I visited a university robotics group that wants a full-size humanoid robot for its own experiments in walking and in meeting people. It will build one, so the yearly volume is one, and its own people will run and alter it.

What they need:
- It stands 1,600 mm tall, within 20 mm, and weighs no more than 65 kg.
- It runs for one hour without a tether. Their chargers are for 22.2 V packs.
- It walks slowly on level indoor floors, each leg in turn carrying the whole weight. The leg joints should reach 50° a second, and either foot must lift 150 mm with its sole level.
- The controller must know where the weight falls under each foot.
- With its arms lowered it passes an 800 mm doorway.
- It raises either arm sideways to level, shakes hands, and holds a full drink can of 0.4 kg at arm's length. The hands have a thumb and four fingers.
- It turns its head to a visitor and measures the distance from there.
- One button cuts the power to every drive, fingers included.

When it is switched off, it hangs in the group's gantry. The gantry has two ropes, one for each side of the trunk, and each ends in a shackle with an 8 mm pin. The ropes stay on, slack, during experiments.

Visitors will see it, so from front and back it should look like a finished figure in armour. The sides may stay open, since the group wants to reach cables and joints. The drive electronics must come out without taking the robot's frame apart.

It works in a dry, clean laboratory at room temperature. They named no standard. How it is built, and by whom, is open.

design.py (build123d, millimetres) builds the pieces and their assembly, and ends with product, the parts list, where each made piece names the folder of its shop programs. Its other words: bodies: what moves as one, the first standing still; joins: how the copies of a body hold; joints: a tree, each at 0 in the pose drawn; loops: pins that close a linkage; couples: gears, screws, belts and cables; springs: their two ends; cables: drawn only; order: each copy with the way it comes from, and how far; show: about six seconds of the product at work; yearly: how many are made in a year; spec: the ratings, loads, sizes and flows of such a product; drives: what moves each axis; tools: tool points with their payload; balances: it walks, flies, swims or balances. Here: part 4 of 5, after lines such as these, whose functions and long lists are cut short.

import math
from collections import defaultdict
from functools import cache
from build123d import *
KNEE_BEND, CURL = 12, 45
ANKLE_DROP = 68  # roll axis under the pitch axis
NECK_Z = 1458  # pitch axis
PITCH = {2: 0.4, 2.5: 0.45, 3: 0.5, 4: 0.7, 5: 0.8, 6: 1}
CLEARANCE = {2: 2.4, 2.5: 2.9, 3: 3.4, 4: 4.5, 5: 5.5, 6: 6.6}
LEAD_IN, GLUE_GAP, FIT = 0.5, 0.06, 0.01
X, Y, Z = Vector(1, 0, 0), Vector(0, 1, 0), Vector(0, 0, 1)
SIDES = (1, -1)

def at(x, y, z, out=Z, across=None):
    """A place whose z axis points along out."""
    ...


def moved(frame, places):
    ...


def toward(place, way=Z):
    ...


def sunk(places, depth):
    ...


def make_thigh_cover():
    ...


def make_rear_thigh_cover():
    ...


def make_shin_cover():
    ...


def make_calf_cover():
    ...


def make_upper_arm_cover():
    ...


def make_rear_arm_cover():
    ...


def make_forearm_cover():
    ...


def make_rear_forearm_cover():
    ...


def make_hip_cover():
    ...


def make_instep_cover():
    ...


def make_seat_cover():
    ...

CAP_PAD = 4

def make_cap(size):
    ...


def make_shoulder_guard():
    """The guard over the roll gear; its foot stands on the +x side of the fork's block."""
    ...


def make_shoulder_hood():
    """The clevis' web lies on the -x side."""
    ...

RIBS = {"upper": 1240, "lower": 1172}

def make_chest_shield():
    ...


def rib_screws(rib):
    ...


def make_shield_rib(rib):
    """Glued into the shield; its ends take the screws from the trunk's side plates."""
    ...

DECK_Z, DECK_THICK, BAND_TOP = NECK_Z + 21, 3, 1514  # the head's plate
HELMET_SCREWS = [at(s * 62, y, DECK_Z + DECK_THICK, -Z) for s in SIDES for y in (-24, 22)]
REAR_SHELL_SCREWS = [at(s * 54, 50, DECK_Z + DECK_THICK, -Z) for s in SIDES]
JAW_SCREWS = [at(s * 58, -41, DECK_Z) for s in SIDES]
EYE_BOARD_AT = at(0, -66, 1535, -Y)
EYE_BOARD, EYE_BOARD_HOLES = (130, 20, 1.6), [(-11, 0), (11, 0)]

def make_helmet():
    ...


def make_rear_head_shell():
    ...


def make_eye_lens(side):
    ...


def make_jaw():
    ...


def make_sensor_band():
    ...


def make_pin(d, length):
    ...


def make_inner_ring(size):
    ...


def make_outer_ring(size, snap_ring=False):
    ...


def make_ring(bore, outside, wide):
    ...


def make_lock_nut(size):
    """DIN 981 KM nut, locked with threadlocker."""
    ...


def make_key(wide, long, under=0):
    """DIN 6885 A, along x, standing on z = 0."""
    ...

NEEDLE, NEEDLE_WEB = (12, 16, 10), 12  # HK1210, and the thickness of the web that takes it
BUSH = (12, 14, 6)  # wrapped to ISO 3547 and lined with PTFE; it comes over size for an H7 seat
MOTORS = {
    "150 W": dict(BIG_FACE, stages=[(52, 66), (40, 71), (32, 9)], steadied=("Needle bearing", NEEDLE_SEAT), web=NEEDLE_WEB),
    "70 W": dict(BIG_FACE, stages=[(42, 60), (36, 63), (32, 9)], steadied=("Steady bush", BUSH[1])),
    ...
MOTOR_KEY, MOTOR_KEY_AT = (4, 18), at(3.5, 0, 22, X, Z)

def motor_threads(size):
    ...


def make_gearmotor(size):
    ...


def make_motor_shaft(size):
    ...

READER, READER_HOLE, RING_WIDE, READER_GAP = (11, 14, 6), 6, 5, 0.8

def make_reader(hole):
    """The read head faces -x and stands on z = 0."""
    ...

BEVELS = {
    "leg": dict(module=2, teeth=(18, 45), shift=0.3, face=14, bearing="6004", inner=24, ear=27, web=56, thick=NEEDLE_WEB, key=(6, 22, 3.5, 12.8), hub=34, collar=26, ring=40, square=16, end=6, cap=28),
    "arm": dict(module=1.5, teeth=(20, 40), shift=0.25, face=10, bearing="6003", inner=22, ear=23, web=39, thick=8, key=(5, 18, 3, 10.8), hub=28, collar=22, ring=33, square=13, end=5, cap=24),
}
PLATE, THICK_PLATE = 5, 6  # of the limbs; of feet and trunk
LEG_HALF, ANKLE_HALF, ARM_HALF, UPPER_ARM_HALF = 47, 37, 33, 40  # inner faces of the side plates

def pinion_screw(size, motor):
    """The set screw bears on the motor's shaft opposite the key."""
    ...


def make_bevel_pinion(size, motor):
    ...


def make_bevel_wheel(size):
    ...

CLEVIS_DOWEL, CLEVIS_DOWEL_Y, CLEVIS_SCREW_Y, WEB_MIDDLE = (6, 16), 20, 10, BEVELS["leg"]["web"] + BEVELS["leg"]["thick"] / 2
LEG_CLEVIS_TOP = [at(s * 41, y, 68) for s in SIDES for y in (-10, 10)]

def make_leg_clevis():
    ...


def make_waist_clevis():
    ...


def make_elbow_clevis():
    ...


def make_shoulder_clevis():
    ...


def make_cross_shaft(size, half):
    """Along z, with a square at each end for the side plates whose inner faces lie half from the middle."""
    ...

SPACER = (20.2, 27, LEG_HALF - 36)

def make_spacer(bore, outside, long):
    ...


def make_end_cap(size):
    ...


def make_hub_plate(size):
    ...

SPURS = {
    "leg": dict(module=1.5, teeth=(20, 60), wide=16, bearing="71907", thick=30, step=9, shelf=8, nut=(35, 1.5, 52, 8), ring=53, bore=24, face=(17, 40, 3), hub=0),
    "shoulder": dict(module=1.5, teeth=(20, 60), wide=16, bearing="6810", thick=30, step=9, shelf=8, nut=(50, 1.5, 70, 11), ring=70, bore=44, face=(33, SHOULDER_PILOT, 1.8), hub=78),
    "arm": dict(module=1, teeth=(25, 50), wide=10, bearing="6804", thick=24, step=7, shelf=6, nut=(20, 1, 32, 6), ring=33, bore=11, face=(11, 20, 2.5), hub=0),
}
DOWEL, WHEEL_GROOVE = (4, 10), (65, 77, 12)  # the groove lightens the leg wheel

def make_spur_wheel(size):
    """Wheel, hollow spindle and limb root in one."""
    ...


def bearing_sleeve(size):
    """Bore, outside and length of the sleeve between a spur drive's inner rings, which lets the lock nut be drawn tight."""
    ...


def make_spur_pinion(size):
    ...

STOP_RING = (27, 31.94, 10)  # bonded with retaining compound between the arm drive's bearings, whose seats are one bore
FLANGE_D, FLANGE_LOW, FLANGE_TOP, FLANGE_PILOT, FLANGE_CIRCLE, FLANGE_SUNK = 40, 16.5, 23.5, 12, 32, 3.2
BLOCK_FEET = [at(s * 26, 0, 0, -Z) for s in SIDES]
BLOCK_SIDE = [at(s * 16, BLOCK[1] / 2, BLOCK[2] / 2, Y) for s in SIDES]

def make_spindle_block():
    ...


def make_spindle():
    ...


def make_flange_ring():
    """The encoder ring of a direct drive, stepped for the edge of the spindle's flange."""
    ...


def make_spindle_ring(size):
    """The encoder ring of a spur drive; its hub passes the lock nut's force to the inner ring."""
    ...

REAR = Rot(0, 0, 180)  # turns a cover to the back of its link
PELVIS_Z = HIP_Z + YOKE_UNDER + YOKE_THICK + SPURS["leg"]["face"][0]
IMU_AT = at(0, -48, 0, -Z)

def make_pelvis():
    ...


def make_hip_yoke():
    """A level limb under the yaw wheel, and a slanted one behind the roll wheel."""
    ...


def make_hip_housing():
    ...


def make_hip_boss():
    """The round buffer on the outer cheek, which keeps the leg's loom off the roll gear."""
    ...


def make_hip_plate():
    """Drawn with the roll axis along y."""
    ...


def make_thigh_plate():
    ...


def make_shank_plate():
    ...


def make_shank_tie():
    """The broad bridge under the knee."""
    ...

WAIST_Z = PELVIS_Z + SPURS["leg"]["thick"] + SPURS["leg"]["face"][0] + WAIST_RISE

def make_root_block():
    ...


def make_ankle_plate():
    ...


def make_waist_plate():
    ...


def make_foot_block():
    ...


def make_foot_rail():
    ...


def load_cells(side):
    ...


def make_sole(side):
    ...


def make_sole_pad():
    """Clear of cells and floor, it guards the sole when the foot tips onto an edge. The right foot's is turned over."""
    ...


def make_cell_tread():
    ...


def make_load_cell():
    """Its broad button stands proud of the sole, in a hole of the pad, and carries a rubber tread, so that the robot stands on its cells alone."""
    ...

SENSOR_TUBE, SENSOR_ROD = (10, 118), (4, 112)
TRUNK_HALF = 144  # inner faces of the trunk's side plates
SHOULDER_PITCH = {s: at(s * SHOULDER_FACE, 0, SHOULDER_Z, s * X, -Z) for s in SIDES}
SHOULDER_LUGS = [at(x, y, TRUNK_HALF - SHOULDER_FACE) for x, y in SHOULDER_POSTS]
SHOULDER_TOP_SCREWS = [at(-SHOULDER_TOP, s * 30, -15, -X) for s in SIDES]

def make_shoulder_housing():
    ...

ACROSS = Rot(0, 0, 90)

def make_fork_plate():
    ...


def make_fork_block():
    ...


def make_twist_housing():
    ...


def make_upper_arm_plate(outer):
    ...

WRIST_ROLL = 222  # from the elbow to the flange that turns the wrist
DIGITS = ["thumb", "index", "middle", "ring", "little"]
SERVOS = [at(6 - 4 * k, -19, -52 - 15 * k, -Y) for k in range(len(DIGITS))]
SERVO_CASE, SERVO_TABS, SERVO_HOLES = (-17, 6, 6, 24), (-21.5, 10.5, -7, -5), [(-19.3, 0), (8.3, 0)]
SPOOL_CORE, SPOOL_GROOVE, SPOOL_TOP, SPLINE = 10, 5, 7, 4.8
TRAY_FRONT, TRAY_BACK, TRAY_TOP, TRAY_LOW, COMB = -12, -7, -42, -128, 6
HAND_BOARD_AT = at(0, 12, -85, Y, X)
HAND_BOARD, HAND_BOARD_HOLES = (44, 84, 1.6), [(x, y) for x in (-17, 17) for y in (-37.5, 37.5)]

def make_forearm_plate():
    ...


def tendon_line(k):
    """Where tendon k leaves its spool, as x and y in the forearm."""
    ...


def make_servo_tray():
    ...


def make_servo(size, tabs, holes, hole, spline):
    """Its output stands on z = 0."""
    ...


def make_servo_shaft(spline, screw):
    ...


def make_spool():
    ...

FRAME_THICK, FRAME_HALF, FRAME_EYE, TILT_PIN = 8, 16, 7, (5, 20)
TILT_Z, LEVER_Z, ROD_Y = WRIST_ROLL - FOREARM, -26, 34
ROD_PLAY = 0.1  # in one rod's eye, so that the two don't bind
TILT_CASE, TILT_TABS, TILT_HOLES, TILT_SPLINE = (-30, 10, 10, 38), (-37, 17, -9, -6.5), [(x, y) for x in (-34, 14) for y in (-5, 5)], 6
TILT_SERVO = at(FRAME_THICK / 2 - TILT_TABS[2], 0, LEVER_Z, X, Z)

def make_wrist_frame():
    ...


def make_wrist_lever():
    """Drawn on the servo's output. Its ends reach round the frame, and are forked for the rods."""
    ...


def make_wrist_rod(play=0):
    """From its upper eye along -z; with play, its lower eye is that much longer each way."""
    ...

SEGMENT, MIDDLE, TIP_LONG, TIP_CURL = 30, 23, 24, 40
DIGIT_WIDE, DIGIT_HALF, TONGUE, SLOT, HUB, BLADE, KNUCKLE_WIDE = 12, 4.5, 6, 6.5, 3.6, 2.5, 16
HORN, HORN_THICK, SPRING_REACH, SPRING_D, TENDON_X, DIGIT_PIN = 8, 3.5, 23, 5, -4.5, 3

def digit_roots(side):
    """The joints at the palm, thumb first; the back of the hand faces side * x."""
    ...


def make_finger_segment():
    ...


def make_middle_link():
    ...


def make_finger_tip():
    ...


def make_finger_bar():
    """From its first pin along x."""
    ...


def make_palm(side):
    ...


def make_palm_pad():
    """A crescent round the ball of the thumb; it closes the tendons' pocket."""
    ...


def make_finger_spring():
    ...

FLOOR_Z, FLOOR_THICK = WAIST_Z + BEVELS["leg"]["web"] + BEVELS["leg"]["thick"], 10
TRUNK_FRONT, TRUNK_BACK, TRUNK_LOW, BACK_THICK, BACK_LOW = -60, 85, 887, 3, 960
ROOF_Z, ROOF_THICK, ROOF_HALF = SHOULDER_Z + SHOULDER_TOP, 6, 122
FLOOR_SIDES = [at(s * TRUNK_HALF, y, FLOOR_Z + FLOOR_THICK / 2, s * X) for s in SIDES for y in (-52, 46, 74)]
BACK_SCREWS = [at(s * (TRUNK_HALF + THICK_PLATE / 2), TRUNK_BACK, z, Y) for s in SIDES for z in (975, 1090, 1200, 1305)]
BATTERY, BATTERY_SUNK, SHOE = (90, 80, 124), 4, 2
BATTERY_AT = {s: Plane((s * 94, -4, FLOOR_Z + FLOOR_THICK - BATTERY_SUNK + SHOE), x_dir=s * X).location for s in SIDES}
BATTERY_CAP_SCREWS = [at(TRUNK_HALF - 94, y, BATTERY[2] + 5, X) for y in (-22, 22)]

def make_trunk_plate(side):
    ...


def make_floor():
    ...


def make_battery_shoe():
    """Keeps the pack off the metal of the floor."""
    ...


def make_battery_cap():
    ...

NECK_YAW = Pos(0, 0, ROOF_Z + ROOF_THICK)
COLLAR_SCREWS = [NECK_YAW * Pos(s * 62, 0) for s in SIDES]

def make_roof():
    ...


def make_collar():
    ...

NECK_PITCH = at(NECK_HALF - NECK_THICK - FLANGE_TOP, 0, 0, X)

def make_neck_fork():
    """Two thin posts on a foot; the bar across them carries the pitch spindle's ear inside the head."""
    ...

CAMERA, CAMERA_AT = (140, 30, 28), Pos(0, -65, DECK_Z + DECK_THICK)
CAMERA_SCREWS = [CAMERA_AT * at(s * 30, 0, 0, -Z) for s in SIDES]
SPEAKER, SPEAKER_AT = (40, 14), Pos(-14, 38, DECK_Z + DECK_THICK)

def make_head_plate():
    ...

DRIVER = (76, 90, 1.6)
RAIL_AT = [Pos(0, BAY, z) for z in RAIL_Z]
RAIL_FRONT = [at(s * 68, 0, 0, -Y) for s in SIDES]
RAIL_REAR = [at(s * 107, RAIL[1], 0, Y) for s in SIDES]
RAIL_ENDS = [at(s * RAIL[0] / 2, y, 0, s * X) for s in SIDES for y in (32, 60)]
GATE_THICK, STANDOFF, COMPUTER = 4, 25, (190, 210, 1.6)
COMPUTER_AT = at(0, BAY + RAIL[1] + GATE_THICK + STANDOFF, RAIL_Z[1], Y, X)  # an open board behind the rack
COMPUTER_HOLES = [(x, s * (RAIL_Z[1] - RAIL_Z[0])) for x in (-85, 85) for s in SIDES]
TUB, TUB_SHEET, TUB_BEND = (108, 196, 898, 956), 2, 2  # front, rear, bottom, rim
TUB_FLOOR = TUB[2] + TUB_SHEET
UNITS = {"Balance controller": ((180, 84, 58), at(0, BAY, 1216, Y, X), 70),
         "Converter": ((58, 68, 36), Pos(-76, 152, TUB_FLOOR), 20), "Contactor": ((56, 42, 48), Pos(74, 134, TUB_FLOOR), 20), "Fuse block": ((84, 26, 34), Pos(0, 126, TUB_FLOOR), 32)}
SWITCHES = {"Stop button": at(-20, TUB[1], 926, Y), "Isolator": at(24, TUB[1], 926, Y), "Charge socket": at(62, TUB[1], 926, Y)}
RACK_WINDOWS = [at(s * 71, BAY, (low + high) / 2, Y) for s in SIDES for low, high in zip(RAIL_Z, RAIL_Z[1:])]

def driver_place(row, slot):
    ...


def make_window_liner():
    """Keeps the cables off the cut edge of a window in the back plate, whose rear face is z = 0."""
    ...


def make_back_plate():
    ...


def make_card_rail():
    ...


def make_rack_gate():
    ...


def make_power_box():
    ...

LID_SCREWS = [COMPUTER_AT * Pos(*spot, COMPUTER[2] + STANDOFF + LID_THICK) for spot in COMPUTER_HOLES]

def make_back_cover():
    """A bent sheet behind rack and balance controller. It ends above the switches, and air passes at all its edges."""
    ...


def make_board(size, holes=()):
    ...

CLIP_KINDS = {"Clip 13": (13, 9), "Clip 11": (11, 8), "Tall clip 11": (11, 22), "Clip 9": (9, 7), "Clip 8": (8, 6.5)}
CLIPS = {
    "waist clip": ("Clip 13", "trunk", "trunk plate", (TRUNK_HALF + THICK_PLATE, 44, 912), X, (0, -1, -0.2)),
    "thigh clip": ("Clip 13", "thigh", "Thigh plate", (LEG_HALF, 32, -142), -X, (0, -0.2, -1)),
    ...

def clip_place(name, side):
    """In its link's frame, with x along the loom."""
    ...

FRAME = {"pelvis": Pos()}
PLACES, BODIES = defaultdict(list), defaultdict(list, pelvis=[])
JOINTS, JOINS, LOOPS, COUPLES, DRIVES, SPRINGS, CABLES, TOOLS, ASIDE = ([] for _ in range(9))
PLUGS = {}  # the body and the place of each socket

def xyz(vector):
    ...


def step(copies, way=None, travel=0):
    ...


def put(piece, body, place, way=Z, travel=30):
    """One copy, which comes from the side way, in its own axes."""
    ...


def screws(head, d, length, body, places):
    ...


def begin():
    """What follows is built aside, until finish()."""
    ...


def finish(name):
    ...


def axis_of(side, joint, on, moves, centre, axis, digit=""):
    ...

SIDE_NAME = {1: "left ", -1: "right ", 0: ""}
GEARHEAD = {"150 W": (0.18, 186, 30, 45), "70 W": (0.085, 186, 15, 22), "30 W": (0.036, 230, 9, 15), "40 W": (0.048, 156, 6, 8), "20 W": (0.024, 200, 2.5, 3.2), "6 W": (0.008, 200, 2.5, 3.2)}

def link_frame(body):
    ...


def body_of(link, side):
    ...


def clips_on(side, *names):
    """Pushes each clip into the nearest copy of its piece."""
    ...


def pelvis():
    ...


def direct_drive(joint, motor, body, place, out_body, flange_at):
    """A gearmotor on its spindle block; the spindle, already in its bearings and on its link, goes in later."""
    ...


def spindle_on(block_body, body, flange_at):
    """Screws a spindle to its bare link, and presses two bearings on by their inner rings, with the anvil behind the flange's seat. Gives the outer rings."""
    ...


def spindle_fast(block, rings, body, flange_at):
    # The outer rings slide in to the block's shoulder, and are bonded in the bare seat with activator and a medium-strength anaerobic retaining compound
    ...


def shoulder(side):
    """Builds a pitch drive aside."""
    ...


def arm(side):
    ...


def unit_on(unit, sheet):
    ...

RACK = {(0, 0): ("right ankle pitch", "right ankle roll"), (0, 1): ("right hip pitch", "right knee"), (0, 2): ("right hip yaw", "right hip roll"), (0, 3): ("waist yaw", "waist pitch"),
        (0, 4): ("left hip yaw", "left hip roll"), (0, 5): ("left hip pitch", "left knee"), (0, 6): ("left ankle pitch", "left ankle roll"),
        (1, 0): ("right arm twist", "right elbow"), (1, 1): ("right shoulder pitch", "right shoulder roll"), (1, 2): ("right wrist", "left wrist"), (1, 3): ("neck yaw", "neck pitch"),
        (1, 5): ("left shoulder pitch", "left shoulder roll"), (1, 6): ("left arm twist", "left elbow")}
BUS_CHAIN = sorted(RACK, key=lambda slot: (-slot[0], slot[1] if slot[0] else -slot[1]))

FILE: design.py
def back_bay():
    begin()
    put("Power box", "trunk", Pos(), None)
    for switch, place in SWITCHES.items():
        put(switch, "trunk", place, Z, 36)
        put("Switch nut", "trunk", place * Pos(0, 0, -TUB_SHEET - 5), -Z, 30)
    for unit in ("Converter", "Contactor", "Fuse block"):
        unit_on(unit, TUB_SHEET)
    box = finish("power box")
    begin()
    plate = put("Back plate", "trunk", Pos(), None)
    JOINS.extend([put("Window liner", "trunk", window, Z, 10), plate, "glue"] for window in RACK_WINDOWS)
    clips_on(1, "back clip", "nape clip")
    clips_on(-1, "back clip")
    for rail in RAIL_AT:
        put("Card rail", "trunk", rail, Y, 20)
        screws("pan", 2.9, 13, "trunk", moved(rail, sunk(RAIL_FRONT, -BACK_THICK)))
    unit_on("Balance controller", BACK_THICK)
    for row, slot in RACK:
        put("Driver board", "trunk", driver_place(row, slot), X, 90)
    put("Rack gate", "trunk", Pos(), Y, 10)
    screws("pan", 2.9, 13, "trunk", [rail * p for rail in RAIL_AT for p in sunk(RAIL_REAR, -GATE_THICK)])
    for spot in COMPUTER_HOLES:
        put("Stand-off", "trunk", COMPUTER_AT * Pos(*spot, -STANDOFF), Z, 10)
    put("Computer", "trunk", COMPUTER_AT, Z, 10)
    for spot in COMPUTER_HOLES:  # these hold the computer, and carry the back's cover
        put("Stand-off", "trunk", COMPUTER_AT * Pos(*spot, COMPUTER[2]), Z, 10)
    step(box, -Z, 30)
    screws("pan", 2.9, 9.5, "trunk", moved(RAIL_AT[0], sunk(RAIL_ENDS, -TUB_SHEET)))
    step(finish("back bay"), Y, 30)
    screws("button", 3, 10, "trunk", sunk(BACK_SCREWS, -BACK_THICK))
    put("Back cover", "trunk", Pos(), Y, 30)
    screws("button", 3, 8, "trunk", LID_SCREWS)


def neck_and_head():
    yaw = axis_of(0, "neck yaw", "trunk", "neck", (0, 0, NECK_Z - WAIST_Z), Z)
    pitch = axis_of(0, "neck pitch", "neck", "head", (0, 0, 0), X)
    N = FRAME["neck"]
    yaw_flange, pitch_flange = NECK_YAW * ACROSS * REAR, N * NECK_PITCH
    begin()
    yaw_block = direct_drive(yaw, "20 W", "trunk", NECK_YAW, "neck", yaw_flange)
    put("Roof", "trunk", Pos(0, 0, ROOF_Z), -Z, 100)
    screws("button", 4, 16, "trunk", moved(NECK_YAW, sunk(BLOCK_FEET, -ROOF_THICK)))
    step(finish("roof"), Z, 110)
    screws("button", 4, 12, "trunk", [SHOULDER_PITCH[s] * p for s in SIDES for p in sunk(SHOULDER_TOP_SCREWS, -ROOF_THICK)])

    begin()
    put("Helmet", "head", Pos(), None)
    for side in SIDES:
        JOINS.append([put(SIDE_NAME[side].capitalize() + "eye lens", "head", Pos(), -Y, 20), "Helmet-1", "glue"])
    put("Eye board", "head", EYE_BOARD_AT, -Z, 20)
    screws("pan", 2.9, 9.5, "head", [EYE_BOARD_AT * at(x, y, 0, -Z) for x, y in EYE_BOARD_HOLES])
    helmet = finish("helmet")
    begin()
    pitch_block = direct_drive(pitch, "20 W", "head", N * NECK_PITCH, "neck", pitch_flange)
    plate = put("Head plate", "head", Pos(), Z, 10)
    screws("button", 4, 8, "head", moved(N * NECK_PITCH, sunk(BLOCK_SIDE, -DECK_THICK)))
    put("Depth camera", "head", CAMERA_AT, Z, 10)
    screws("button", 3, 8, "head", sunk(CAMERA_SCREWS, -DECK_THICK))
    JOINS.append([put("Loudspeaker", "head", SPEAKER_AT, Z, 10), plate, "glue"])
    clips_on(1, "head clip")
    frame = finish("head frame")
    begin()
    put("Neck fork", "neck", N, None)
    yaw_rings = spindle_on("trunk", "neck", yaw_flange)
    pitch_rings = spindle_on("head", "neck", pitch_flange)
    step(frame, -X, 24)
    spindle_fast(pitch_block, pitch_rings, "neck", pitch_flange)
    put("Sensor band", "head", Pos(), Z, 40)
    put("Jaw", "head", Pos(), -Y, 70)
    screws("pan", 2.9, 13, "head", sunk(JAW_SCREWS, -DECK_THICK - 3))
    step(helmet, Z, 90)
    put("Rear head shell", "head", Pos(), Y, 50)
    screws("pan", 2.9, 9.5, "head", sunk(HELMET_SCREWS + REAR_SHELL_SCREWS, -DECK_THICK))
    head = finish("head")
    put("Collar", "trunk", NECK_YAW, Z, 30)
    screws("button", 3, 8, "trunk", sunk(COLLAR_SCREWS, -CAP_PAD))
    step(head, Z, 40)
    spindle_fast(yaw_block, yaw_rings, "neck", yaw_flange)


def trunk():
    put("Floor", "trunk", Pos(), Z, 160)
    screws("sunk", 5, 20, "trunk", moved(FRAME["trunk"], sunk(LEG_CLEVIS_TOP, -FLOOR_THICK)))
    for side in SIDES:
        put("Battery shoe", "trunk", BATTERY_AT[side], Z, 20)
        put("Battery", "trunk", BATTERY_AT[side], Z, 20)
        put("Battery cap", "trunk", BATTERY_AT[side], Z, 20)
        begin()
        drive = shoulder(side)
        put(SIDE_NAME[side].capitalize() + "trunk plate", "trunk", Pos(side * (TRUNK_HALF + THICK_PLATE / 2), 0, 0), None)
        clips_on(side, "waist clip")
        step(drive, -side * X, 30)
        screws("button", 5, 16, "trunk", moved(SHOULDER_PITCH[side], sunk(SHOULDER_LUGS, -THICK_PLATE)))
        step(finish(SIDE_NAME[side] + "flank"), side * X, 180)
        screws("button", 5, 16, "trunk", sunk([p for p in FLOOR_SIDES if p.position.X * side > 0], -THICK_PLATE))
        screws("pan", 2.9, 13, "trunk", moved(BATTERY_AT[side], sunk(BATTERY_CAP_SCREWS, -THICK_PLATE)))
    neck_and_head()
    back_bay()
    begin()
    shield = put("Chest shield", "trunk", Pos(), None)
    for rib in RIBS:
        JOINS.append([put(f"{rib.capitalize()} shield rib", "trunk", Pos(), Y, 90), shield, "glue"])
    step(finish("shield"), -Y, 60)
    screws("pan", 2.9, 13, "trunk", sunk(rib_screws("upper") + rib_screws("lower"), -THICK_PLATE))
    for side in SIDES:
        arm(side)


# ---------------------------------------------------------------- cables
# The ways between the plugs: for each link that carries the cable, its points in that link's frame (for trunk and head, in the product's own), and the clips that it passes.
# The looms and loops lie outside the covers
WAYS = {
    "waist yaw": [("trunk", (-5, 178, 1037), (-6, 182, 1028), (-19, 131, 981), (-21, 108, 961), (-26, 93, 939), (-23, 91, 927)), ("pelvis", (-33, 69, 883), (-35, 15, 870), (-45, -36, 863))],
    "waist pitch": [("trunk", (-2, 183, 1076), (20, 89, 1133))],
    "neck yaw": [("trunk", (16, 183, 1141), (43, 161, 1134), (25, 87, 1143), (29, 26, 1211), (30, 5, 1266))],
    "waist yaw head": [("pelvis", (-47, -20, 881), (-37, -28, 872), (-28, -39, 863))],
    "waist pitch head": [("trunk", (-23, -16, 1044), (-23, -14, 1050), (-24, 12, 1054), (-22, 36, 1065), (-28, 48, 1078), (-28, 52, 1102), (-26, 51, 1141), (-14, 38, 1176))],
    "neck yaw head": [("trunk", (45, 3, 1376), (30, 22, 1377), (9, 25, 1377), (2, 36, 1375), (4, 54, 1361), (24, 37, 1289), (27, 6, 1273))],
    "neck pitch head": [("head", (22, 45, 1451), (-40, 36, 1455), (-66, 27, 1457))],
    "neck loom": ["nape clip", ("trunk", (58, 104, 1374), (22, 103, 1397)), ("head", (-11, 78, 1419), (-18, 68, 1452), (-1, 65, 1481)), "head clip"],
    "to neck loom": [("trunk", (4, 181, 1177), (16, 162, 1213), (26, 157, 1256))],
    "neck pitch": [("head", (46, 7, 1514), (-2, 30, 1512), (-1, 56, 1490), (-7, 63, 1479), (-16, 64, 1472), (-41, 51, 1460), (-44, 49, 1459), (-62, 31, 1458))],
    "computer camera to neck": [("trunk", (59, 183, 1209), (64, 137, 1274))],
    "camera": [("head", (38, 1, 1490))],
    "loudspeaker": [("head", (37, 3, 1489), (14, 45, 1485), (15, 48, 1485), (1, 74, 1490))],
    "converter out to neck": [("trunk", (-67, 177, 1107), (-9, 177, 1187), (4, 171, 1235), (55, 118, 1300))],
    "eye board": [("head", (25, 5, 1501), (6, -29, 1524))],
    "left battery": [("trunk", (65, 0, 1228), (40, 16, 1235), (27, 82, 1145), (22, 115, 1126), (14, 176, 1073), (4, 175, 959), (-9, 157, 918))],
    "right battery": [("trunk", (-74, 13, 1232), (-73, 32, 1231), (-71, 56, 1189), (-67, 62, 1088), (-60, 75, 1041), (-54, 95, 1004), (-52, 107, 987), (-50, 117, 974), (-48, 130, 964), (-34, 161, 941), (-19, 159, 921))],
    "fuse out to isolator in": [("trunk", (23, 150, 923))],
    "isolator out to contactor in": [("trunk", (48, 174, 919), (58, 169, 915))],
    "isolator out to branch in": [("trunk", (53, 174, 939), (38, 137, 948), (35, 128, 941))],
    "branch out to converter in": [("trunk", (-27, 140, 953), (-19, 157, 946), (-20, 163, 927))],
    "charge socket to charge in": [("trunk", (54, 162, 935), (51, 160, 938), (31, 147, 952), (23, 134, 949))],
    "converter in to stop in": [("trunk", (-23, 171, 906))],
    "stop out to coil": [("trunk", (48, 172, 938))],
    "stop out to converter enable": [("trunk", (-36, 175, 950))],
    "converter out to computer supply": [("trunk", (-95, 179, 976), (-112, 180, 1031), (-110, 189, 1147), (-91, 200, 1184), (-74, 203, 1186))],
    "converter out to balance supply": [("trunk", (-98, 179, 978), (-124, 167, 1043), (-121, 151, 1131), (-116, 137, 1209))],
    "computer network to balance network": [("trunk", (20, 179, 1210))],
    "balance inertial to inertial sensor": [("trunk", (3, 161, 1185), (10, 142, 1160), (18, 97, 1113), (22, 69, 1082), (16, 54, 1048), (11, 42, 1022), (6, 30, 1000)),
        ("pelvis", (5, 6, 952), (-1, 3, 889), (22, -3, 874))],
    "minus lead": [("trunk", (7, 129, 948), (18, 140, 957), (24, 146, 957), (38, 160, 951), (50, 171, 951))],
    "bus": [("trunk", (-82, 167, 1187), (-93, 180, 1126))],
    "leg loom": [("trunk", (134, 182, 990), (134, 170, 950), (144, 138, 921), (157, 92, 915)), "waist clip", ("trunk", (170, 5, 885)), ("hip", (101, 8, 87), (124, 104, 45)),
        ("thigh", (70, 140, -4), (33, 94, -40), (27, 59, -65), (29, 43, -100)), "thigh clip"],
    "knee loop": ["outer knee clip", ("thigh", (44, 54, -240), (62, 53, -269), (74, 31, -297)), ("shank", (68, 13, -19)), "shin clip"],
    "shank run": ["inner knee clip", ("thigh", (-44, 50, -237), (-66, 47, -269), (-76, 19, -299)), ("shank", (-66, 4, -50)), "upper shank clip", "lower shank clip",
        ("shank", (-66, 28, -238)), ("ankle", (-70, 55, -19), (-57, 59, -53), (-38, 43, -67)), "ankle clip"],
    "hip roll": [("hip", (98, 25, 114), (80, 59, 98), (53, 45, 84), (36, -31, 44), (38, -60, 29))],
    "left hip roll head": [("hip", (10, 93, 6), (23, 82, 13), (29, 59, 40), (30, 29, 58), (29, -28, 39), (30, -60, 27))],
    "hip pitch": [("thigh", (43, 36, -163), (31, 72, -187))],
    "hip pitch head": [("thigh", (-8, 42, -54), (0, 62, -195))],
    "knee": [("thigh", (43, 5, -161))],
    "left knee head": [("thigh", (3, -43, -251), (24, -39, -175))],
    "to knee loop": [("thigh", (39, 17, -182))],
    "ankle pitch": [("shank", (56, -40, -57), (41, -49, -60), (9, -44, -59), (-31, -36, -59), (-37, -15, -57))],
    "left ankle pitch head": [("shank", (-22, -23, -228), (-25, -34, -198), (-31, -5, -67))],
    "to shank run": [("thigh", (35, 33, -156), (20, 44, -168), (-8, 51, -166), (-38, 26, -193))],
    "ankle roll": [("ankle", (-7, -36, -65)), ("foot", (1, -149, 1))],
    "ankle roll head": [("foot", (-32, -167, -23))],
    "left hip yaw": [("trunk", (41, 185, 1023), (47, 157, 1000), (40, 91, 1017), (52, 44, 1034)), ("pelvis", (80, 18, 1053), (81, -15, 1037))],
    "hip yaw head": [("pelvis", (65, 7, 994))],
    "balance input": [("trunk", (110, 148, 1222), (114, 159, 1192), (116, 168, 1165), (124, 185, 1027))],

    "load cell 1": [("ankle", (-2, -105, -76)), ("foot", (5, -130, -16), (10, -149, -24))],
    "load cell 2": [("foot", (13, -7, -54))],
    "load cell 3": [("foot", (0, -113, -4), (-9, -129, -17), (-10, -154, -19), (-11, -166, -30), (-31, -186, -51), (-36, -211, -74), (-41, -211, -80), (-69, -212, -77))],
    "load cell 4": [("foot", (-31, -14, -48))],
    "ankle sensor": [("shank", (29, -50, -227), (-31, -44, -225), (-53, -41, -223), (-56, -22, -212))],
    "left arm loom": [("trunk", (134, 171, 1191), (124, 136, 1232), (115, 105, 1272)), "back clip", ("trunk", (90, 87, 1378), (109, 57, 1427), (143, 29, 1424)), ("shoulder", (-17, 10, 80)),
        ("arm fork", (81, 2, -24), (123, -2, -88)), ("upper arm", (44, -109, -148), (11, -75, -186), (-12, -45, -171)), "left arm clip"],
    "left elbow loop": ["elbow clip", ("upper arm", (57, -70, -182), (91, -70, -202), (104, -53, -225)), ("forearm", (86, -15, -33), (58, -1, -51)), "forearm clip"],
    "left arm twist": [("upper arm", (-25, -7, -102), (-37, 28, -160), (-30, 34, -175))],
    "left elbow": [("upper arm", (-25, -27, -97), (-34, -20, -91), (-41, -4, -98), (-36, 2, -107))],
    "left to elbow loop": [("upper arm", (6, -13, -101), (24, -10, -117))],
    "left wrist": [("forearm", (30, 8, -107), (21, 25, -116), (9, 31, -130))],
    "left shoulder pitch": [("trunk", (59, 181, 1133), (52, 185, 1111), (44, 87, 1131), (41, 82, 1143), (39, 81, 1148), (26, 76, 1178), (12, 71, 1196), (-15, 49, 1229))],
    "left shoulder roll": [("trunk", (55, 178, 1125), (34, 185, 1144), (36, 103, 1142), (47, 90, 1140), (44, 65, 1203), (43, 63, 1227), (40, 52, 1283))],
    "left shoulder pitch head": [("trunk", (55, -26, 1260), (24, 2, 1239), (-17, 42, 1237))],
    "left shoulder roll head": [("shoulder", (-51, -15, 68), (-39, -33, 46), (-27, -21, 21))],
    "arm twist head": [("upper arm", (-32, 12, -139), (-30, 26, -162))],
    "elbow head": [("upper arm", (-18, -27, -230), (-18, -28, -180))],
    "wrist head": [("forearm", (46, 6, -209), (41, 1, -183), (28, 4, -168), (12, 24, -148))],
    "left hand supply": [("trunk", (53, 185, 1082))],
    "left hand bus": [("trunk", (84, 174, 1190), (118, 184, 1176))],
    "hand bus socket": [("forearm", (-6, 38, -70))],
    "left hand board": [("forearm", (35, 2, -103), (25, 16, -107), (17, 31, -99), (2, 39, -57))],
    "thumb liner": [("hand", (-7, -14, -14), (-4.5, -13, -24))],
    "index liner": [("hand", (-4.5, -13, -20), (-2.5, -15, -38), (-3.5, -27, -46))],
    "middle liner": [("hand", (-5, -11, -20), (-4, -10, -42))],
    "ring liner": [("hand", (-5, -8, -20), (-4, 4, -44))],
    "little liner": [("hand", (-5, -5, -19), (-4, 6, -32), (-4, 24, -37))],
    "left tilt servo": [("wrist frame", (-20, 9, -6)), ("forearm", (-8, 39, -223), (20, 27, -166), (12, 30, -131))],
    "right tilt servo": [("wrist frame", (21, 10, -5)), ("forearm", (10, 31, -211), (7, 25, -165), (20, 49, -134))],
    "right hip roll head": [("hip", (-10, 93, 6), (-23, 82, 13), (-29, 59, 40), (-30, 29, 58), (-29, -28, 39), (-30, -60, 27))],
    "right knee head": [("thigh", (-22, -25, -276), (-23, -45, -244), (-31, -41, -119))],
    "right ankle pitch head": [("shank", (-15, -23, -231), (7, -34, -198), (25, -20, -134))],
    "right hip yaw": [("trunk", (-40, 185, 1044), (-53, 193, 1021), (-56, 161, 1000), (-53, 48, 1039), (-54, 30, 1037), (-57, 14, 1032)), ("pelvis", (-58, 12, 1031), (-75, -9, 1033))],
    "right arm loom": [("trunk", (-132, 166, 1197), (-124, 137, 1232), (-115, 108, 1273)), "back clip", ("trunk", (-110, 82, 1371), (-132, 63, 1403), (-168, 50, 1411)),
        ("shoulder", (-24, 36, 81)), ("arm fork", (-100, 15, 33), (-151, 7, -8)), ("upper arm", (-162, 36, -72), (-138, 4, -93), (-86, -32, -73), (-23, -44, -63), (5, -40, -83)),
        "right arm clip"],
    "right elbow loop": ["elbow clip", ("upper arm", (-45, -60, -184), (-82, -70, -210), (-96, -38, -257)), ("forearm", (-85, -17, -25), (-59, -2, -49)), "forearm clip"],
    "right arm twist": [("upper arm", (-35, -8, -156))],
    "right elbow": [("upper arm", (10, -27, -141), (-27, -23, -145), (-33, -7, -125))],
    "right to elbow loop": [("upper arm", (-4, -18, -142), (-8, -16, -143), (-24, -12, -152))],
    "right wrist": [("forearm", (-38, -6, -175), (-12, 36, -163))],
    "right shoulder pitch": [("trunk", (-50, 185, 1116), (-42, 146, 1100), (-47, 86, 1143), (-39, 48, 1173), (-27, 4, 1203), (-11, -25, 1213), (14, -43, 1231))],
    "right shoulder roll": [("trunk", (-48, 184, 1143), (-44, 151, 1155), (-51, 135, 1149), (-54, 83, 1145), (-48, 69, 1185), (-44, 56, 1229), (-37, 40, 1296), (-35, 33, 1307))],
    "right shoulder pitch head": [("trunk", (-54, 25, 1260), (-22, -4, 1239), (16, -42, 1236))],
    "right shoulder roll head": [("shoulder", (34, 54, 94), (30, 45, 72), (20, 29, 43), (15, -7, 6), (12, -4, -4), (15, -10, -23))],
    "right hand supply": [("trunk", (-107, 184, 1091))],
    "right hand bus": [("trunk", (-102, 186, 1020), (-130, 186, 1150))],
    "right hand board": [("forearm", (-38, 1, -99), (-25, 14, -103), (-19, 32, -94), (-3, 39, -57))],
}


MOTOR_CABLE, SIGNAL, LEAD, BATTERY_CABLE = 4.5, 3, 2, 6
BLACK, RED = "black rubber", "#b4382a plastic"
FUSE_TOP = TUB_FLOOR + UNITS["Fuse block"][0][2]
# Sockets of the bought units and boards
PORTS = {
    "fuse in": at(-12, 139, 912, Y), "fuse out": at(22, 139, 922, Y), "contactor in": at(64, 155, 912, Y), "contactor out": at(82, 155, 922, Y), "coil": at(94, 155, 908, Y),
    "branch in": at(34, 126, FUSE_TOP), "branch out": at(-34, 126, FUSE_TOP), "charge in": at(20, 126, FUSE_TOP), "minus out": at(4, 126, FUSE_TOP), "charge socket": at(62, TUB[1] - 16, 926, -Y),
    "converter in": at(-47, 156, 910, X), "converter out": at(-76, 176, TUB_FLOOR + UNITS["Converter"][0][2]), "isolator in": at(24, TUB[1] - 30, 926, -Y), "isolator out": at(34, TUB[1] - 22, 922, X),
    "converter enable": at(-52, 176, TUB_FLOOR + UNITS["Converter"][0][2]), "stop in": at(-20, TUB[1] - 22, 916, -Z), "stop out": at(-20, TUB[1] - 22, 936),
    **{"computer " + port: COMPUTER_AT * at(x, -COMPUTER[1] / 2, 8, -Y) for port, x in (("supply", -62), ("network", 20), ("camera", 56))},
    "balance supply": at(-90, 130, 1236, -X), "balance network": at(20, 146, 1236, Y), "balance bus": at(-60, 146, 1200, Y), "balance bus on": at(60, 146, 1200, Y), "balance inertial": at(0, 146, 1200, Y),
    "left balance input": at(90, 120, 1200, X), "right balance input": at(-90, 120, 1200, -X),
    "left battery": BATTERY_AT[1] * at(-20, 0, BATTERY[2]), "right battery": BATTERY_AT[-1] * at(-20, 0, BATTERY[2]),
}
PLUGS.update({name: ("trunk", place) for name, place in PORTS.items()})
PLUGS.update({"inertial sensor": ("pelvis", Pos(0, 0, PELVIS_Z) * IMU_AT * at(13, 0, 8, X)), "camera": ("head", CAMERA_AT * at(45, CAMERA[1] / 2, 14, Y)),
              "loudspeaker": ("head", SPEAKER_AT * at(0, 11, 11, Y)), "eye board": ("head", EYE_BOARD_AT * at(0, 0, -7, -Z))})
DRIVER_PLUGS = {"first": 29, "second": 5.8, "bus": -13, "supply": -30}  # up the board's rear edge
DRIVER_PLUG_IN, PLUG_BEND, HEADER_PITCH, HEADER_X, HEADER_HIGH = 6, 18, 9, 14.5, 7
ENCODER_SOCKETS, ENCODER_SOCKET_X = {"first": 28, "second": 11}, -33.5  # the first pin of each
HAND_BUS = (-17, -26)  # the first pin of the hand board's CAN socket
LINER_BOW = (-12, -18, -34)  # from the comb: the slack that the wrist takes up


def stop(body, point, heading=None):
    """A point of a cable, given in its link's frame."""
    frame = link_frame(body)
    return body, (frame * Pos(*point)).position, heading and toward(frame, heading)


def plug(name, sense=1):
    """Where a cable leaves a socket or, with sense -1, goes into it."""
    body, place = PLUGS[name]
    return body, place.position, toward(place) * sense


def in_clip(name, side):
    kind, link = CLIPS[name][:2]
    middle = clip_place(name, side or 1) * Pos(0, 0, CLIP_KINDS[kind][1])
    return stop(body_of(link, side), middle.position, toward(middle, X))


def way(name, side=0, flip=1):
    stops = []
    for row in WAYS[name]:
        stops += [in_clip(row, side)] if row in CLIPS else [stop(body_of(row[0], side), (flip * x, y, z)) for x, y, z in row[1:]]
    return stops


def as_far_as(loom, body):
    """The stops of a loom up to its last on that body."""
    return loom[:1 + max(k for k, (on, _, _) in enumerate(loom) if on == body)]


def headed(stops):
    """Gives each free stop the heading of an arc through its neighbours."""
    chords = [b[1] - a[1] for a, b in zip(stops, stops[1:])]
    headings = [chords[0], *(back.normalized() * on.length + on.normalized() * back.length for back, on in zip(chords, chords[1:])), chords[-1]]
    return [(body, point, (given or heading).normalized()) for (body, point, given), heading in zip(stops, headings)]


def cable(d, stops, finish=BLACK):
    laid = headed(stops)
    CABLES.append({"d": d, "finish": finish, "through": [[body, xyz(point), xyz(heading)] for body, point, heading in laid]})
    return laid


def link_up(d, start, end, name, side=0, flip=1, finish=BLACK):
    cable(d, [plug(start), *way(name, side, flip), plug(end, -1)], finish)


def backward(stops):
    return [(body, point, -heading) for body, point, heading in reversed(stops)]


def driver_plug(slot, which, sense=1):
    place = driver_place(*slot) * at(DRIVER[0] / 2 - DRIVER_PLUG_IN, DRIVER_PLUGS[which], DRIVER[2] + MOTOR_CABLE / 2, X)
    return "trunk", place.position, toward(place) * sense


def from_driver(joint, loom=None):
    """The start of a motor's cable: its driver's plug, and the sweep from there behind the rack into its loom."""
    slot, pair = next(item for item in RACK.items() if joint in item[1])
    start = driver_plug(slot, ("first", "second")[pair.index(joint)])
    if not loom:
        return [start]
    run = Vector(loom[0][1].X - start[1].X, 0, (loom[0][1].Z - start[1].Z) / 2).normalized()
    return [start, stop("trunk", start[1] + PLUG_BEND * (Y + run), run), *loom]


def encoder_lead(slot, which):
    """The encoders' pairs leave the motor's cable behind its plug, and cross the board to their own socket."""
    board, y, socket, edge = driver_place(*slot), DRIVER_PLUGS[which], ENCODER_SOCKETS[which] + 3, DRIVER[0] / 2
    run = [((edge + 2, y, 5), Z), ((edge - 12, y, 19), -X), ((ENCODER_SOCKET_X + 12, socket, 19), -X), ((ENCODER_SOCKET_X, socket, 7.8), -Z)]
    cable(LEAD, [stop("trunk", (board * Pos(*point)).position, toward(board, heading)) for point, heading in run])


def leg_harness(side):
    """Most of the two legs' cables mirror each other. Those of the foot pass through the hollow spindle of the ankle."""
    w = SIDE_NAME[side]
    sided = lambda name: way(name, side, side)
    loom, knee_loop, long_run = cable(13, sided("leg loom")), cable(8, sided("knee loop")), cable(8, sided("shank run"))
    to_foot = [*sided("to shank run"), *long_run]
    routes = {"hip roll": (as_far_as(loom, "trunk"), []), "hip pitch": (loom, []), "knee": (loom, []), "ankle pitch": (loom, [*sided("to knee loop"), *knee_loop]), "ankle roll": (loom, to_foot)}
    for joint, (shared, further) in routes.items():
        cable(MOTOR_CABLE, [*from_driver(w + joint, shared), *further, *sided(joint), plug(w + joint, -1)])
        link_up(LEAD, w + joint + " head", w + joint, ("" if joint in ("hip pitch", "ankle roll") else w) + joint + " head", side)
    cable(MOTOR_CABLE, [*from_driver(w + "hip yaw"), *way(w + "hip yaw"), plug(w + "hip yaw", -1)])
    link_up(LEAD, w + "hip yaw head", w + "hip yaw", "hip yaw head", side, side)
    splice = stop(w + "ankle", (-side * 8, -18, -ANKLE_DROP - 4), -Y)
    cable(SIGNAL, [plug(w + "balance input"), *sided("balance input"), *loom, *to_foot, splice])
    for k, place in enumerate(load_cells(side)):
        cable(LEAD, [splice, *sided(f"load cell {(k if side > 0 else k ^ 2) + 1}"), stop(w + "foot", place.position, -Z)])
    tube = PLACES["Ankle sensor"][side < 0] * at(0, SENSOR_TUBE[0] / 2, 22, Y)
    cable(LEAD, [(w + "sensor tube", tube.position, toward(tube)), *sided("ankle sensor"), *backward([in_clip("lower shank clip", side)])])


def arm_harness(side):
    w = SIDE_NAME[side]
    forearm = w + "forearm"
    loom, elbow_loop = cable(11, way(w + "arm loom", side)), cable(9, way(w + "elbow loop", side))
    to_forearm = [*way(w + "to elbow loop", side), *elbow_loop]
    for joint, rest in (("arm twist", []), ("elbow", []), ("wrist", to_forearm)):
        cable(MOTOR_CABLE, [*from_driver(w + joint, loom), *rest, *way(w + joint, side), plug(w + joint, -1)])
    for joint in ("shoulder pitch", "shoulder roll"):
        cable(MOTOR_CABLE, [*from_driver(w + joint), *way(w + joint), plug(w + joint, -1)])
    link_up(LEAD, w + "shoulder pitch head", w + "shoulder pitch", w + "shoulder pitch head")
    cable(LEAD, [*from_driver(w + "shoulder roll", as_far_as(loom, "trunk")), *way(w + "shoulder roll head", side), plug(w + "shoulder roll head", -1)])
    for joint in ("arm twist", "elbow", "wrist"):
        link_up(LEAD, w + joint + " head", w + joint, joint + " head", side)
    top = HAND_BOARD_AT.position.Y + HAND_BOARD[2]
    feed = stop(forearm, (0, top + 10, HAND_BOARD_AT.position.Z + 35), -Y)
    cable(MOTOR_CABLE, [plug("converter out"), *way(w + "hand supply"), *loom, *to_forearm, *way(w + "hand board", side), feed])
    bus_end = plug("balance bus on") if side > 0 else driver_plug(BUS_CHAIN[-1], "bus")
    bus_socket = stop(forearm, (HAND_BOARD_AT * Pos(*HAND_BUS, HAND_BOARD[2] + HEADER_HIGH)).position, -Y)
    cable(LEAD, [bus_end, *way(w + "hand bus"), *loom, *to_forearm, *way(w + "hand board", side)[:-1], *way("hand bus socket", side), bus_socket])
    headers = [HAND_BOARD_AT * Pos(HEADER_X, (k - 2.5) * HEADER_PITCH, HAND_BOARD[2] + HEADER_HIGH) for k in range(len(DIGITS) + 1)]
    sockets = [stop(forearm, header.position, -Y) for header in headers]
    for servo, header, socket in zip(SERVOS, headers, sockets):
        x, z, edge = servo.position.X + SERVO_CASE[1], servo.position.Z, HAND_BOARD[0] / 2 + 4
        cable(1.5, [stop(forearm, (x, 1, z), X), stop(forearm, (edge - 5, 5, z - 3), X + Y), stop(forearm, (edge, top + HEADER_HIGH, header.position.Z), Y), socket], RED)
    lead = (Pos() if side > 0 else REAR) * TILT_SERVO * at(TILT_CASE[1], 0, 4 - TILT_CASE[3], X)
    cable(1.5, [stop(w + "wrist frame", lead.position, Z), *way(w + "tilt servo", side), sockets[-1]], RED)
    tendons(side)


def tendons(side):
    """Each tendon leaves its spool, crosses the wrist in a liner and runs down the inside of its digit."""
    w = SIDE_NAME[side]
    forearm, frame, hand = w + "forearm", w + "wrist frame", w + "hand"
    for k, (digit, root) in enumerate(zip(DIGITS, digit_roots(side))):
        x, y = tendon_line(k)
        spool = (w + digit + " spool", *stop(forearm, (x, y, SERVOS[k].position.Z), -Z)[1:])
        mouth = root * Pos(TENDON_X, 0, SPRING_REACH + 4)
        ends = stop(forearm, (x, y, TRAY_LOW), -Z), stop(hand, mouth.position, toward(root, -Z))
        across_wrist = [stop(forearm, (x, y - 1, FLANGE_TOP - WRIST_ROLL), -Z), stop(frame, (-side * (13 + 2 * k), -20, LEVER_Z - 6)), stop(hand, (-side * 12, 2 * k - 18, -2))]
        liner = cable(1.7, [ends[0], stop(forearm, Vector(x, y, TRAY_LOW) + LINER_BOW), *across_wrist, *way(digit + " liner", side, side), ends[1]], "white plastic")
        run = [stop(hand, (root * Pos(TENDON_X, 0, 6)).position, toward(root, -Z))]
        links = (("", -6), ("", -11)) if digit == "thumb" else (("", -7), ("", 6 - SEGMENT), (" middle", -6), (" middle", -11))
        cable(0.8, [spool, *liner, *run, *(stop(w + digit + link, (TENDON_X, 0, z), -Z) for link, z in links)], "steel")


def trunk_harness():
    for joint in ("waist yaw", "waist pitch", "neck yaw"):
        cable(MOTOR_CABLE, [*from_driver(joint), *way(joint), plug(joint, -1)])
    for joint in ("waist yaw", "waist pitch", "neck yaw", "neck pitch"):
        link_up(LEAD, joint + " head", joint, joint + " head")
    neck = cable(9, way("neck loom"))
    cable(MOTOR_CABLE, [*from_driver("neck pitch"), *way("to neck loom"), *neck, *way("neck pitch"), plug("neck pitch", -1)])
    for unit, feed in (("camera", "computer camera"), ("loudspeaker", "computer camera"), ("eye board", "converter out")):
        cable(SIGNAL, [plug(feed), *way(feed + " to neck"), *neck, *way(unit), plug(unit, -1)])
    for side in SIDES:
        link_up(BATTERY_CABLE, SIDE_NAME[side] + "battery", "fuse in", SIDE_NAME[side] + "battery", finish=RED)
    for d, start, end, finish in ((BATTERY_CABLE, "fuse out", "isolator in", RED), (BATTERY_CABLE, "isolator out", "contactor in", RED), (SIGNAL, "isolator out", "branch in", RED),
                                  (MOTOR_CABLE, "branch out", "converter in", RED), (MOTOR_CABLE, "charge socket", "charge in", RED),
                                  (LEAD, "converter in", "stop in", RED), (LEAD, "stop out", "coil", RED), (LEAD, "stop out", "converter enable", RED),
                                  (SIGNAL, "converter out", "computer supply", RED),
                                  (SIGNAL, "converter out", "balance supply", RED), (SIGNAL, "computer network", "balance network", BLACK), (SIGNAL, "balance inertial", "inertial sensor", BLACK)):
        link_up(d, start, end, f"{start} to {end}", finish=finish)
    riser = headed([plug("contactor out"), stop("trunk", (68, 180, 946), Z)])
    cable(BATTERY_CABLE, [plug("minus out"), *way("minus lead"), stop("trunk", riser[-1][1])])
    for row, slot in RACK:
        end = driver_plug((row, slot), "supply", -1)
        run = Vector(end[1].X - riser[-1][1].X, 0, end[1].Z - riser[-1][1].Z).normalized()
        cable(MOTOR_CABLE, [*riser, stop("trunk", end[1] + PLUG_BEND * (Y - run), run), end], RED)
        for which in ENCODER_SOCKETS:
            encoder_lead((row, slot), which)
    cable(SIGNAL, [plug("balance bus"), *way("bus"), driver_plug(BUS_CHAIN[0], "bus", -1)], "#8a8d90 plastic")
    for this, following in zip(BUS_CHAIN, BUS_CHAIN[1:]):
        start, end = driver_plug(this, "bus"), driver_plug(following, "bus", -1)
        cable(SIGNAL, [start, stop("trunk", (start[1] + end[1]) / 2 + 22 * Y), end], "#8a8d90 plastic")


pelvis()
trunk()
trunk_harness()
for side in SIDES:
    leg_harness(side)
    arm_harness(side)


ALU, HARD_ALU, STEEL, STAINLESS, SHEET = "aluminium 6061-T6", "aluminium 7075-T6", "alloy steel 42CrMo4", "stainless steel 303", "aluminium 5052-H32"
CASE_STEEL = "steel 16MnCr5"
BARE, PALE, DARK, BLACKED, ARMOUR = "aluminium", "#d6d4cb paint", "#3a3b3d paint", "blackened steel", "#5d5f60 paint"
GREY, WHITE, CREAM = "#7d7f80 paint", "white plastic", "#ddd8c0 plastic"
HARD_COAT, BLACK_COAT = "#55534d aluminium", "#232426 aluminium"
SERVO, ANKLE_SENSOR = "micro servo 6 V, metal gears, 270 degrees, 0.6 N m", "linear position sensor 5 V, 90 mm stroke, with ball ends"
WRIST_SERVO = "standard servo 6 V, steel gears, 3 N m"


def made(folder, material, finish, **more):
    return {"folder": folder, "material": material, "finish": finish, **more}


def bought(name, finish, grams, **more):
    return {"bought": name, "finish": finish, "grams": grams, **more}


def thread(d, start, end, pitch=None, male=False):
    return {"male": male, "d": d, "pitch": pitch or PITCH[d], "from": list(start), "to": list(end)}


def gearmotor_pieces(size, grams, shaft_grams):
    name = f"brushed DC motor 24 V {size} with {GEARHEAD[size][1]}:1 {'right-angle ' * ('elbow' in MOTORS[size])}gearhead and encoder"
    return {f"Gearmotor {size}": bought(name, "black steel", grams, threads=motor_threads(size)), f"Gearmotor shaft {size}": bought(name, "steel", shaft_grams)}


def bevel_pinion(size, motor, grams):
    b, mouth = BEVELS[size], pinion_screw(size, motor).position
    return bought(f"stock bevel gear, module {b['module']}, {b['teeth'][0]} teeth, case-hardened to 60 HRC, bore {MOTORS[motor]['shaft']} with keyway", "steel", grams,
                  material=CASE_STEEL, threads=[thread(4, mouth, (-MOTORS[motor]["shaft"] / 2, 0, mouth.Z))])


def lock_nut(size, name, grams):
    d, pitch, _, high = SPURS[size]["nut"]
    return bought("lock nut DIN 981 " + name, "steel", grams, threads=[thread(d, (0, 0, 0), (0, 0, high), pitch)])


def unit_threads(unit):
    return [thread(4, (s * UNITS[unit][2], 0, 0), (s * UNITS[unit][2], 0, 8)) for s in SIDES]


def copies(piece, shape):
    return [place * shape for place in PLACES[piece]]


def grasp(side, angle):
    return {f"{SIDE_NAME[side]}{digit} knuckle": angle - CURL for digit in DIGITS}


def stride(side, lift):
    """One leg lifted, with its sole kept level."""
    w = SIDE_NAME[side]
    return {w + "hip pitch": lift, w + "knee": 1.25 * lift, w + "ankle pitch": lift / 4, w + "hip roll": lift / 8, w + "ankle roll": lift / 8, w + "hip yaw": lift / 4}


def in_full(moves):
    pose = {drive["joint"]: 0 for drive in DRIVES}
    return [{**move, "move": (pose := pose | move["move"])} for move in moves]


SHOW = [
    {"move": {"left elbow": 30, "left wrist": 50, "left wrist tilt": 22, "neck yaw": 30, "neck pitch": -10, **grasp(1, 0)}, "seconds": 0.9},
    {"move": {"left elbow": -25, "left wrist": 0, "left wrist tilt": -15, "right wrist tilt": -12, "left shoulder roll": -65, "left arm twist": -62, "waist yaw": -12, "neck yaw": -25, "neck pitch": 10,
              "right shoulder pitch": 38, "right arm twist": 18, "right elbow": 18, **grasp(-1, 5)}, "seconds": 1.4},
    {"move": {"right elbow": 36, "right wrist": 20, "right wrist tilt": 20, "left wrist tilt": 0, "waist yaw": 0, **grasp(-1, 65)}, "seconds": 0.8},
    {"move": {"waist pitch": 7, "neck yaw": 0, "neck pitch": 0, "right shoulder pitch": 24, "right shoulder roll": 10, "left shoulder pitch": -20, **stride(1, 40)}, "seconds": 1.1},
    {"move": {"waist pitch": 0, "right shoulder pitch": -12, "left shoulder pitch": 24, **stride(1, 0), **grasp(1, CURL), **grasp(-1, CURL)}, "seconds": 0.8},
    {"move": stride(-1, 40), "seconds": 0.8},
    {"move": stride(-1, 0), "seconds": 0.8},
]

if __name__ == "__main__":
    assembly = Compound(children=[
        *copies("Pelvis", make_pelvis()),  # Pelvis
        *copies("Hip housing", make_hip_housing()),  # Hip housing
        *copies("Hip boss", make_hip_boss()),  # Hip boss
        *copies("Leg clevis", make_leg_clevis()),  # Leg clevis
        *copies("Waist clevis", make_waist_clevis()),  # Waist clevis
        *copies("Elbow clevis", make_elbow_clevis()),  # Elbow clevis
        *copies("Shoulder clevis", make_shoulder_clevis()),  # Shoulder clevis
        *copies("Root block", make_root_block()),  # Root block
        *copies("Foot block", make_foot_block()),  # Foot block
        *copies("Shank tie", make_shank_tie()),  # Shank tie
        *copies("Foot rail", make_foot_rail()),  # Foot rail
        *copies("Left sole", make_sole(1)),  # Left sole
        *copies("Right sole", make_sole(-1)),  # Right sole
        *copies("Spacer", make_spacer(*SPACER)),  # Spacer
        *copies("Spindle block", make_spindle_block()),  # Spindle block
        *copies("Hip yoke", make_hip_yoke()),  # Hip yoke
        *copies("Thigh plate", make_thigh_plate()),  # Thigh plate
        *copies("Hip plate", make_hip_plate()),  # Hip plate
        *copies("Ankle plate", make_ankle_plate()),  # Ankle plate
        *copies("Waist plate", make_waist_plate()),  # Waist plate
        *copies("Shank plate", make_shank_plate()),  # Shank plate
        *copies("Sole pad", make_sole_pad()),  # Sole pad
        *copies("Cell tread", make_cell_tread()),  # Cell tread
        *copies("Long cross shaft", make_cross_shaft("leg", LEG_HALF)),  # Long cross shaft
        *copies("Short cross shaft", make_cross_shaft("leg", ANKLE_HALF)),  # Short cross shaft
        *copies("Arm cross shaft", make_cross_shaft("arm", ARM_HALF)),  # Arm cross shaft
        *copies("Leg pinion", make_spur_pinion("leg")),  # Leg pinion
        *copies("Arm pinion", make_spur_pinion("arm")),  # Arm pinion
        *copies("Leg wheel", make_spur_wheel("leg")),  # Leg wheel
        *copies("Roll wheel", make_spur_wheel("leg")),  # Roll wheel
        *copies("Shoulder wheel", make_spur_wheel("shoulder")),  # Shoulder wheel
        *copies("Arm wheel", make_spur_wheel("arm")),  # Arm wheel
        *copies("Leg bearing sleeve", make_spacer(*bearing_sleeve("leg"))),  # Leg bearing sleeve
        *copies("Shoulder bearing sleeve", make_spacer(*bearing_sleeve("shoulder"))),  # Shoulder bearing sleeve
        *copies("Arm bearing sleeve", make_spacer(*bearing_sleeve("arm"))),  # Arm bearing sleeve
        *copies("Stop ring", make_spacer(*STOP_RING)),  # Stop ring
        *copies("Spindle", make_spindle()),  # Spindle
        *copies("Leg end cap", make_end_cap("leg")),  # Leg end cap
        *copies("Leg hub plate", make_hub_plate("leg")),  # Leg hub plate
        *copies("Arm end cap", make_end_cap("arm")),  # Arm end cap
        *copies("Arm hub plate", make_hub_plate("arm")),  # Arm hub plate
        *copies("Hip cover", make_hip_cover()),  # Hip cover
        *copies("Thigh cover", make_thigh_cover()),  # Thigh cover
        *copies("Rear thigh cover", make_rear_thigh_cover()),  # Rear thigh cover
        *copies("Shin cover", make_shin_cover()),  # Shin cover
        *copies("Calf cover", make_calf_cover()),  # Calf cover
        *copies("Instep cover", make_instep_cover()),  # Instep cover
        *copies("Upper arm cover", make_upper_arm_cover()),  # Upper arm cover
        *copies("Rear arm cover", make_rear_arm_cover()),  # Rear arm cover
        *copies("Forearm cover", make_forearm_cover()),  # Forearm cover
        *copies("Rear forearm cover", make_rear_forearm_cover()),  # Rear forearm cover
        *copies("Shoulder housing", make_shoulder_housing()),  # Shoulder housing
        *copies("Fork plate", make_fork_plate()),  # Fork plate
        *copies("Fork block", make_fork_block()),  # Fork block
        *copies("Twist housing", make_twist_housing()),  # Twist housing
        *copies("Forearm plate", make_forearm_plate()),  # Forearm plate
        *copies("Floor", make_floor()),  # Floor
        *copies("Neck fork", make_neck_fork()),  # Neck fork
        *copies("Head plate", make_head_plate()),  # Head plate
        *copies("Back plate", make_back_plate()),  # Back plate
        *copies("Rack gate", make_rack_gate()),  # Rack gate
        *copies("Left trunk plate", make_trunk_plate(1)),  # Left trunk plate
        *copies("Right trunk plate", make_trunk_plate(-1)),  # Right trunk plate
        *copies("Roof", make_roof()),  # Roof
        *copies("Outer arm plate", make_upper_arm_plate(True)),  # Outer arm plate
        *copies("Inner arm plate", make_upper_arm_plate(False)),  # Inner arm plate
        *copies("Power box", make_power_box()),  # Power box
        *copies("Back cover", make_back_cover()),  # Back cover
        *copies("Spool", make_spool()),  # Spool
        *copies("Helmet", make_helmet()),  # Helmet
        *copies("Rear head shell", make_rear_head_shell()),  # Rear head shell
        *copies("Jaw", make_jaw()),  # Jaw
        *copies("Sensor band", make_sensor_band()),  # Sensor band
        *copies("Chest shield", make_chest_shield()),  # Chest shield
        *copies("Seat cover", make_seat_cover()),  # Seat cover
        *copies("Shoulder cap", make_cap("shoulder")),  # Shoulder cap
        *copies("Elbow cap", make_cap("elbow")),  # Elbow cap
        *copies("Shoulder guard", make_shoulder_guard()),  # Shoulder guard
        *copies("Shoulder hood", make_shoulder_hood()),  # Shoulder hood
        *copies("Collar", make_collar()),  # Collar
        *copies("Card rail", make_card_rail()),  # Card rail
        *copies("Battery shoe", make_battery_shoe()),  # Battery shoe
        *copies("Battery cap", make_battery_cap()),  # Battery cap
        *copies("Servo tray", make_servo_tray()),  # Servo tray
        *copies("Upper shield rib", make_shield_rib("upper")),  # Upper shield rib
        *copies("Lower shield rib", make_shield_rib("lower")),  # Lower shield rib
        *copies("Left palm", make_palm(1)),  # Left palm
        *copies("Left eye lens", make_eye_lens(1)),  # Left eye lens
        *copies("Right palm", make_palm(-1)),  # Right palm
        *copies("Right eye lens", make_eye_lens(-1)),  # Right eye lens
        *copies("Finger segment", make_finger_segment()),  # Finger segment
        *copies("Middle link", make_middle_link()),  # Middle link
        *copies("Finger tip", make_finger_tip()),  # Finger tip
        *copies("Finger bar", make_finger_bar()),  # Finger bar
        *copies("Wrist frame", make_wrist_frame()),  # Wrist frame
        *copies("Wrist lever", make_wrist_lever()),  # Wrist lever
        *copies("Palm pad", make_palm_pad()),  # Palm pad
        *copies("Finger spring", make_finger_spring()),  # Finger spring
        *copies("Driver board", make_board(DRIVER)),  # Driver board
        *copies("Hand board", make_board(HAND_BOARD, HAND_BOARD_HOLES)),  # Hand board
        *copies("Eye board", make_board(EYE_BOARD, EYE_BOARD_HOLES)),  # Eye board
        *copies("Window liner", make_window_liner()),  # Window liner
        *copies("Gearmotor 150 W", make_gearmotor("150 W")),  # Gearmotor 150 W
        *copies("Gearmotor shaft 150 W", make_motor_shaft("150 W")),  # Gearmotor shaft 150 W
        *copies("Gearmotor 70 W", make_gearmotor("70 W")),  # Gearmotor 70 W
        *copies("Gearmotor shaft 70 W", make_motor_shaft("70 W")),  # Gearmotor shaft 70 W
        *copies("Gearmotor 30 W", make_gearmotor("30 W")),  # Gearmotor 30 W
        *copies("Gearmotor shaft 30 W", make_motor_shaft("30 W")),  # Gearmotor shaft 30 W
        *copies("Gearmotor 40 W", make_gearmotor("40 W")),  # Gearmotor 40 W
        *copies("Gearmotor shaft 40 W", make_motor_shaft("40 W")),  # Gearmotor shaft 40 W
        *copies("Gearmotor 20 W", make_gearmotor("20 W")),  # Gearmotor 20 W
        *copies("Gearmotor shaft 20 W", make_motor_shaft("20 W")),  # Gearmotor shaft 20 W
        *copies("Gearmotor 6 W", make_gearmotor("6 W")),  # Gearmotor 6 W
        *copies("Gearmotor shaft 6 W", make_motor_shaft("6 W")),  # Gearmotor shaft 6 W

        *copies("Bearing 6004 outer", make_outer_ring("6004", True)),  # Bearing 6004 outer
        *copies("Bearing 6004 inner", make_inner_ring("6004")),  # Bearing 6004 inner
        *copies("Bearing 6003 outer", make_outer_ring("6003", True)),  # Bearing 6003 outer
        *copies("Bearing 6003 inner", make_inner_ring("6003")),  # Bearing 6003 inner
        *copies("Bearing 71907 outer", make_outer_ring("71907")),  # Bearing 71907 outer
        *copies("Bearing 71907 inner", make_inner_ring("71907")),  # Bearing 71907 inner
        *copies("Bearing 6810 outer", make_outer_ring("6810")),  # Bearing 6810 outer
        *copies("Bearing 6810 inner", make_inner_ring("6810")),  # Bearing 6810 inner
        *copies("Bearing 6804 outer", make_outer_ring("6804")),  # Bearing 6804 outer
        *copies("Bearing 6804 inner", make_inner_ring("6804")),  # Bearing 6804 inner
        *copies("Bearing 6800 outer", make_outer_ring("6800")),  # Bearing 6800 outer
        *copies("Bearing 6800 inner", make_inner_ring("6800")),  # Bearing 6800 inner
        *copies("Leg bevel pinion", make_bevel_pinion("leg", "150 W")),  # Leg bevel pinion
        *copies("Shoulder bevel pinion", make_bevel_pinion("arm", "70 W")),  # Shoulder bevel pinion
        *copies("Elbow bevel pinion", make_bevel_pinion("arm", "40 W")),  # Elbow bevel pinion
        *copies("Leg bevel wheel", make_bevel_wheel("leg")),  # Leg bevel wheel
        *copies("Arm bevel wheel", make_bevel_wheel("arm")),  # Arm bevel wheel
        *copies("Needle bearing", make_ring(NEEDLE[0] + 4 * FIT, *NEEDLE[1:])),  # Needle bearing
        *copies("Steady bush", make_ring(BUSH[0] + 4 * FIT, BUSH[1] + 4 * FIT, BUSH[2])),  # Steady bush
        *copies("Motor key", make_key(*MOTOR_KEY)),  # Motor key
        *copies("Leg key", make_key(*BEVELS["leg"]["key"][:2])),  # Leg key
        *copies("Arm key", make_key(*BEVELS["arm"]["key"][:2])),  # Arm key
        *copies("Leg shim", make_ring(20.1, 27, 1)),  # Leg shim
        *copies("Arm shim", make_ring(17.1, 22.8, 1)),  # Arm shim
        *copies("Leg shaft encoder ring", make_ring(BEVELS["leg"]["collar"] + GLUE_GAP, BEVELS["leg"]["ring"], RING_WIDE)),  # Leg shaft encoder ring
        *copies("Arm shaft encoder ring", make_ring(BEVELS["arm"]["collar"] + GLUE_GAP, BEVELS["arm"]["ring"], RING_WIDE)),  # Arm shaft encoder ring
        *copies("Leg spindle encoder ring", make_spindle_ring("leg")),  # Leg spindle encoder ring
        *copies("Leg lock nut", make_lock_nut("leg")),  # Leg lock nut
        *copies("Shoulder spindle encoder ring", make_spindle_ring("shoulder")),  # Shoulder spindle encoder ring
        *copies("Shoulder lock nut", make_lock_nut("shoulder")),  # Shoulder lock nut
        *copies("Arm spindle encoder ring", make_spindle_ring("arm")),  # Arm spindle encoder ring
        *copies("Arm lock nut", make_lock_nut("arm")),  # Arm lock nut
        *copies("Flange encoder ring", make_flange_ring()),  # Flange encoder ring
        *copies("Read head", make_reader(3)),  # Read head
        *copies("Spindle read head", make_reader(CLEARANCE[3])),  # Spindle read head
        *copies("Root dowel", make_pin(*DOWEL)),  # Root dowel
        *copies("Clevis dowel", make_pin(*CLEVIS_DOWEL)),  # Clevis dowel
        *copies("Load cell", make_load_cell()),  # Load cell
        *copies("Servo", make_servo(SERVO_CASE, SERVO_TABS, SERVO_HOLES, 2.3, SPLINE)),  # Servo
        *copies("Servo shaft", make_servo_shaft(SPLINE, 2)),  # Servo shaft
        *copies("Wrist servo", make_servo(TILT_CASE, TILT_TABS, TILT_HOLES, CLEARANCE[3], TILT_SPLINE)),  # Wrist servo
        *copies("Wrist servo shaft", make_servo_shaft(TILT_SPLINE, 3)),  # Wrist servo shaft
        *copies("Wrist rod", make_wrist_rod()),  # Wrist rod
        *copies("Slotted wrist rod", make_wrist_rod(ROD_PLAY)),  # Slotted wrist rod
        *copies("Wrist pin", make_pin(*TILT_PIN)),  # Wrist pin
        *copies("Finger pin", make_pin(DIGIT_PIN, DIGIT_WIDE)),  # Finger pin
        *copies("Knuckle pin", make_pin(DIGIT_PIN, KNUCKLE_WIDE)),  # Knuckle pin
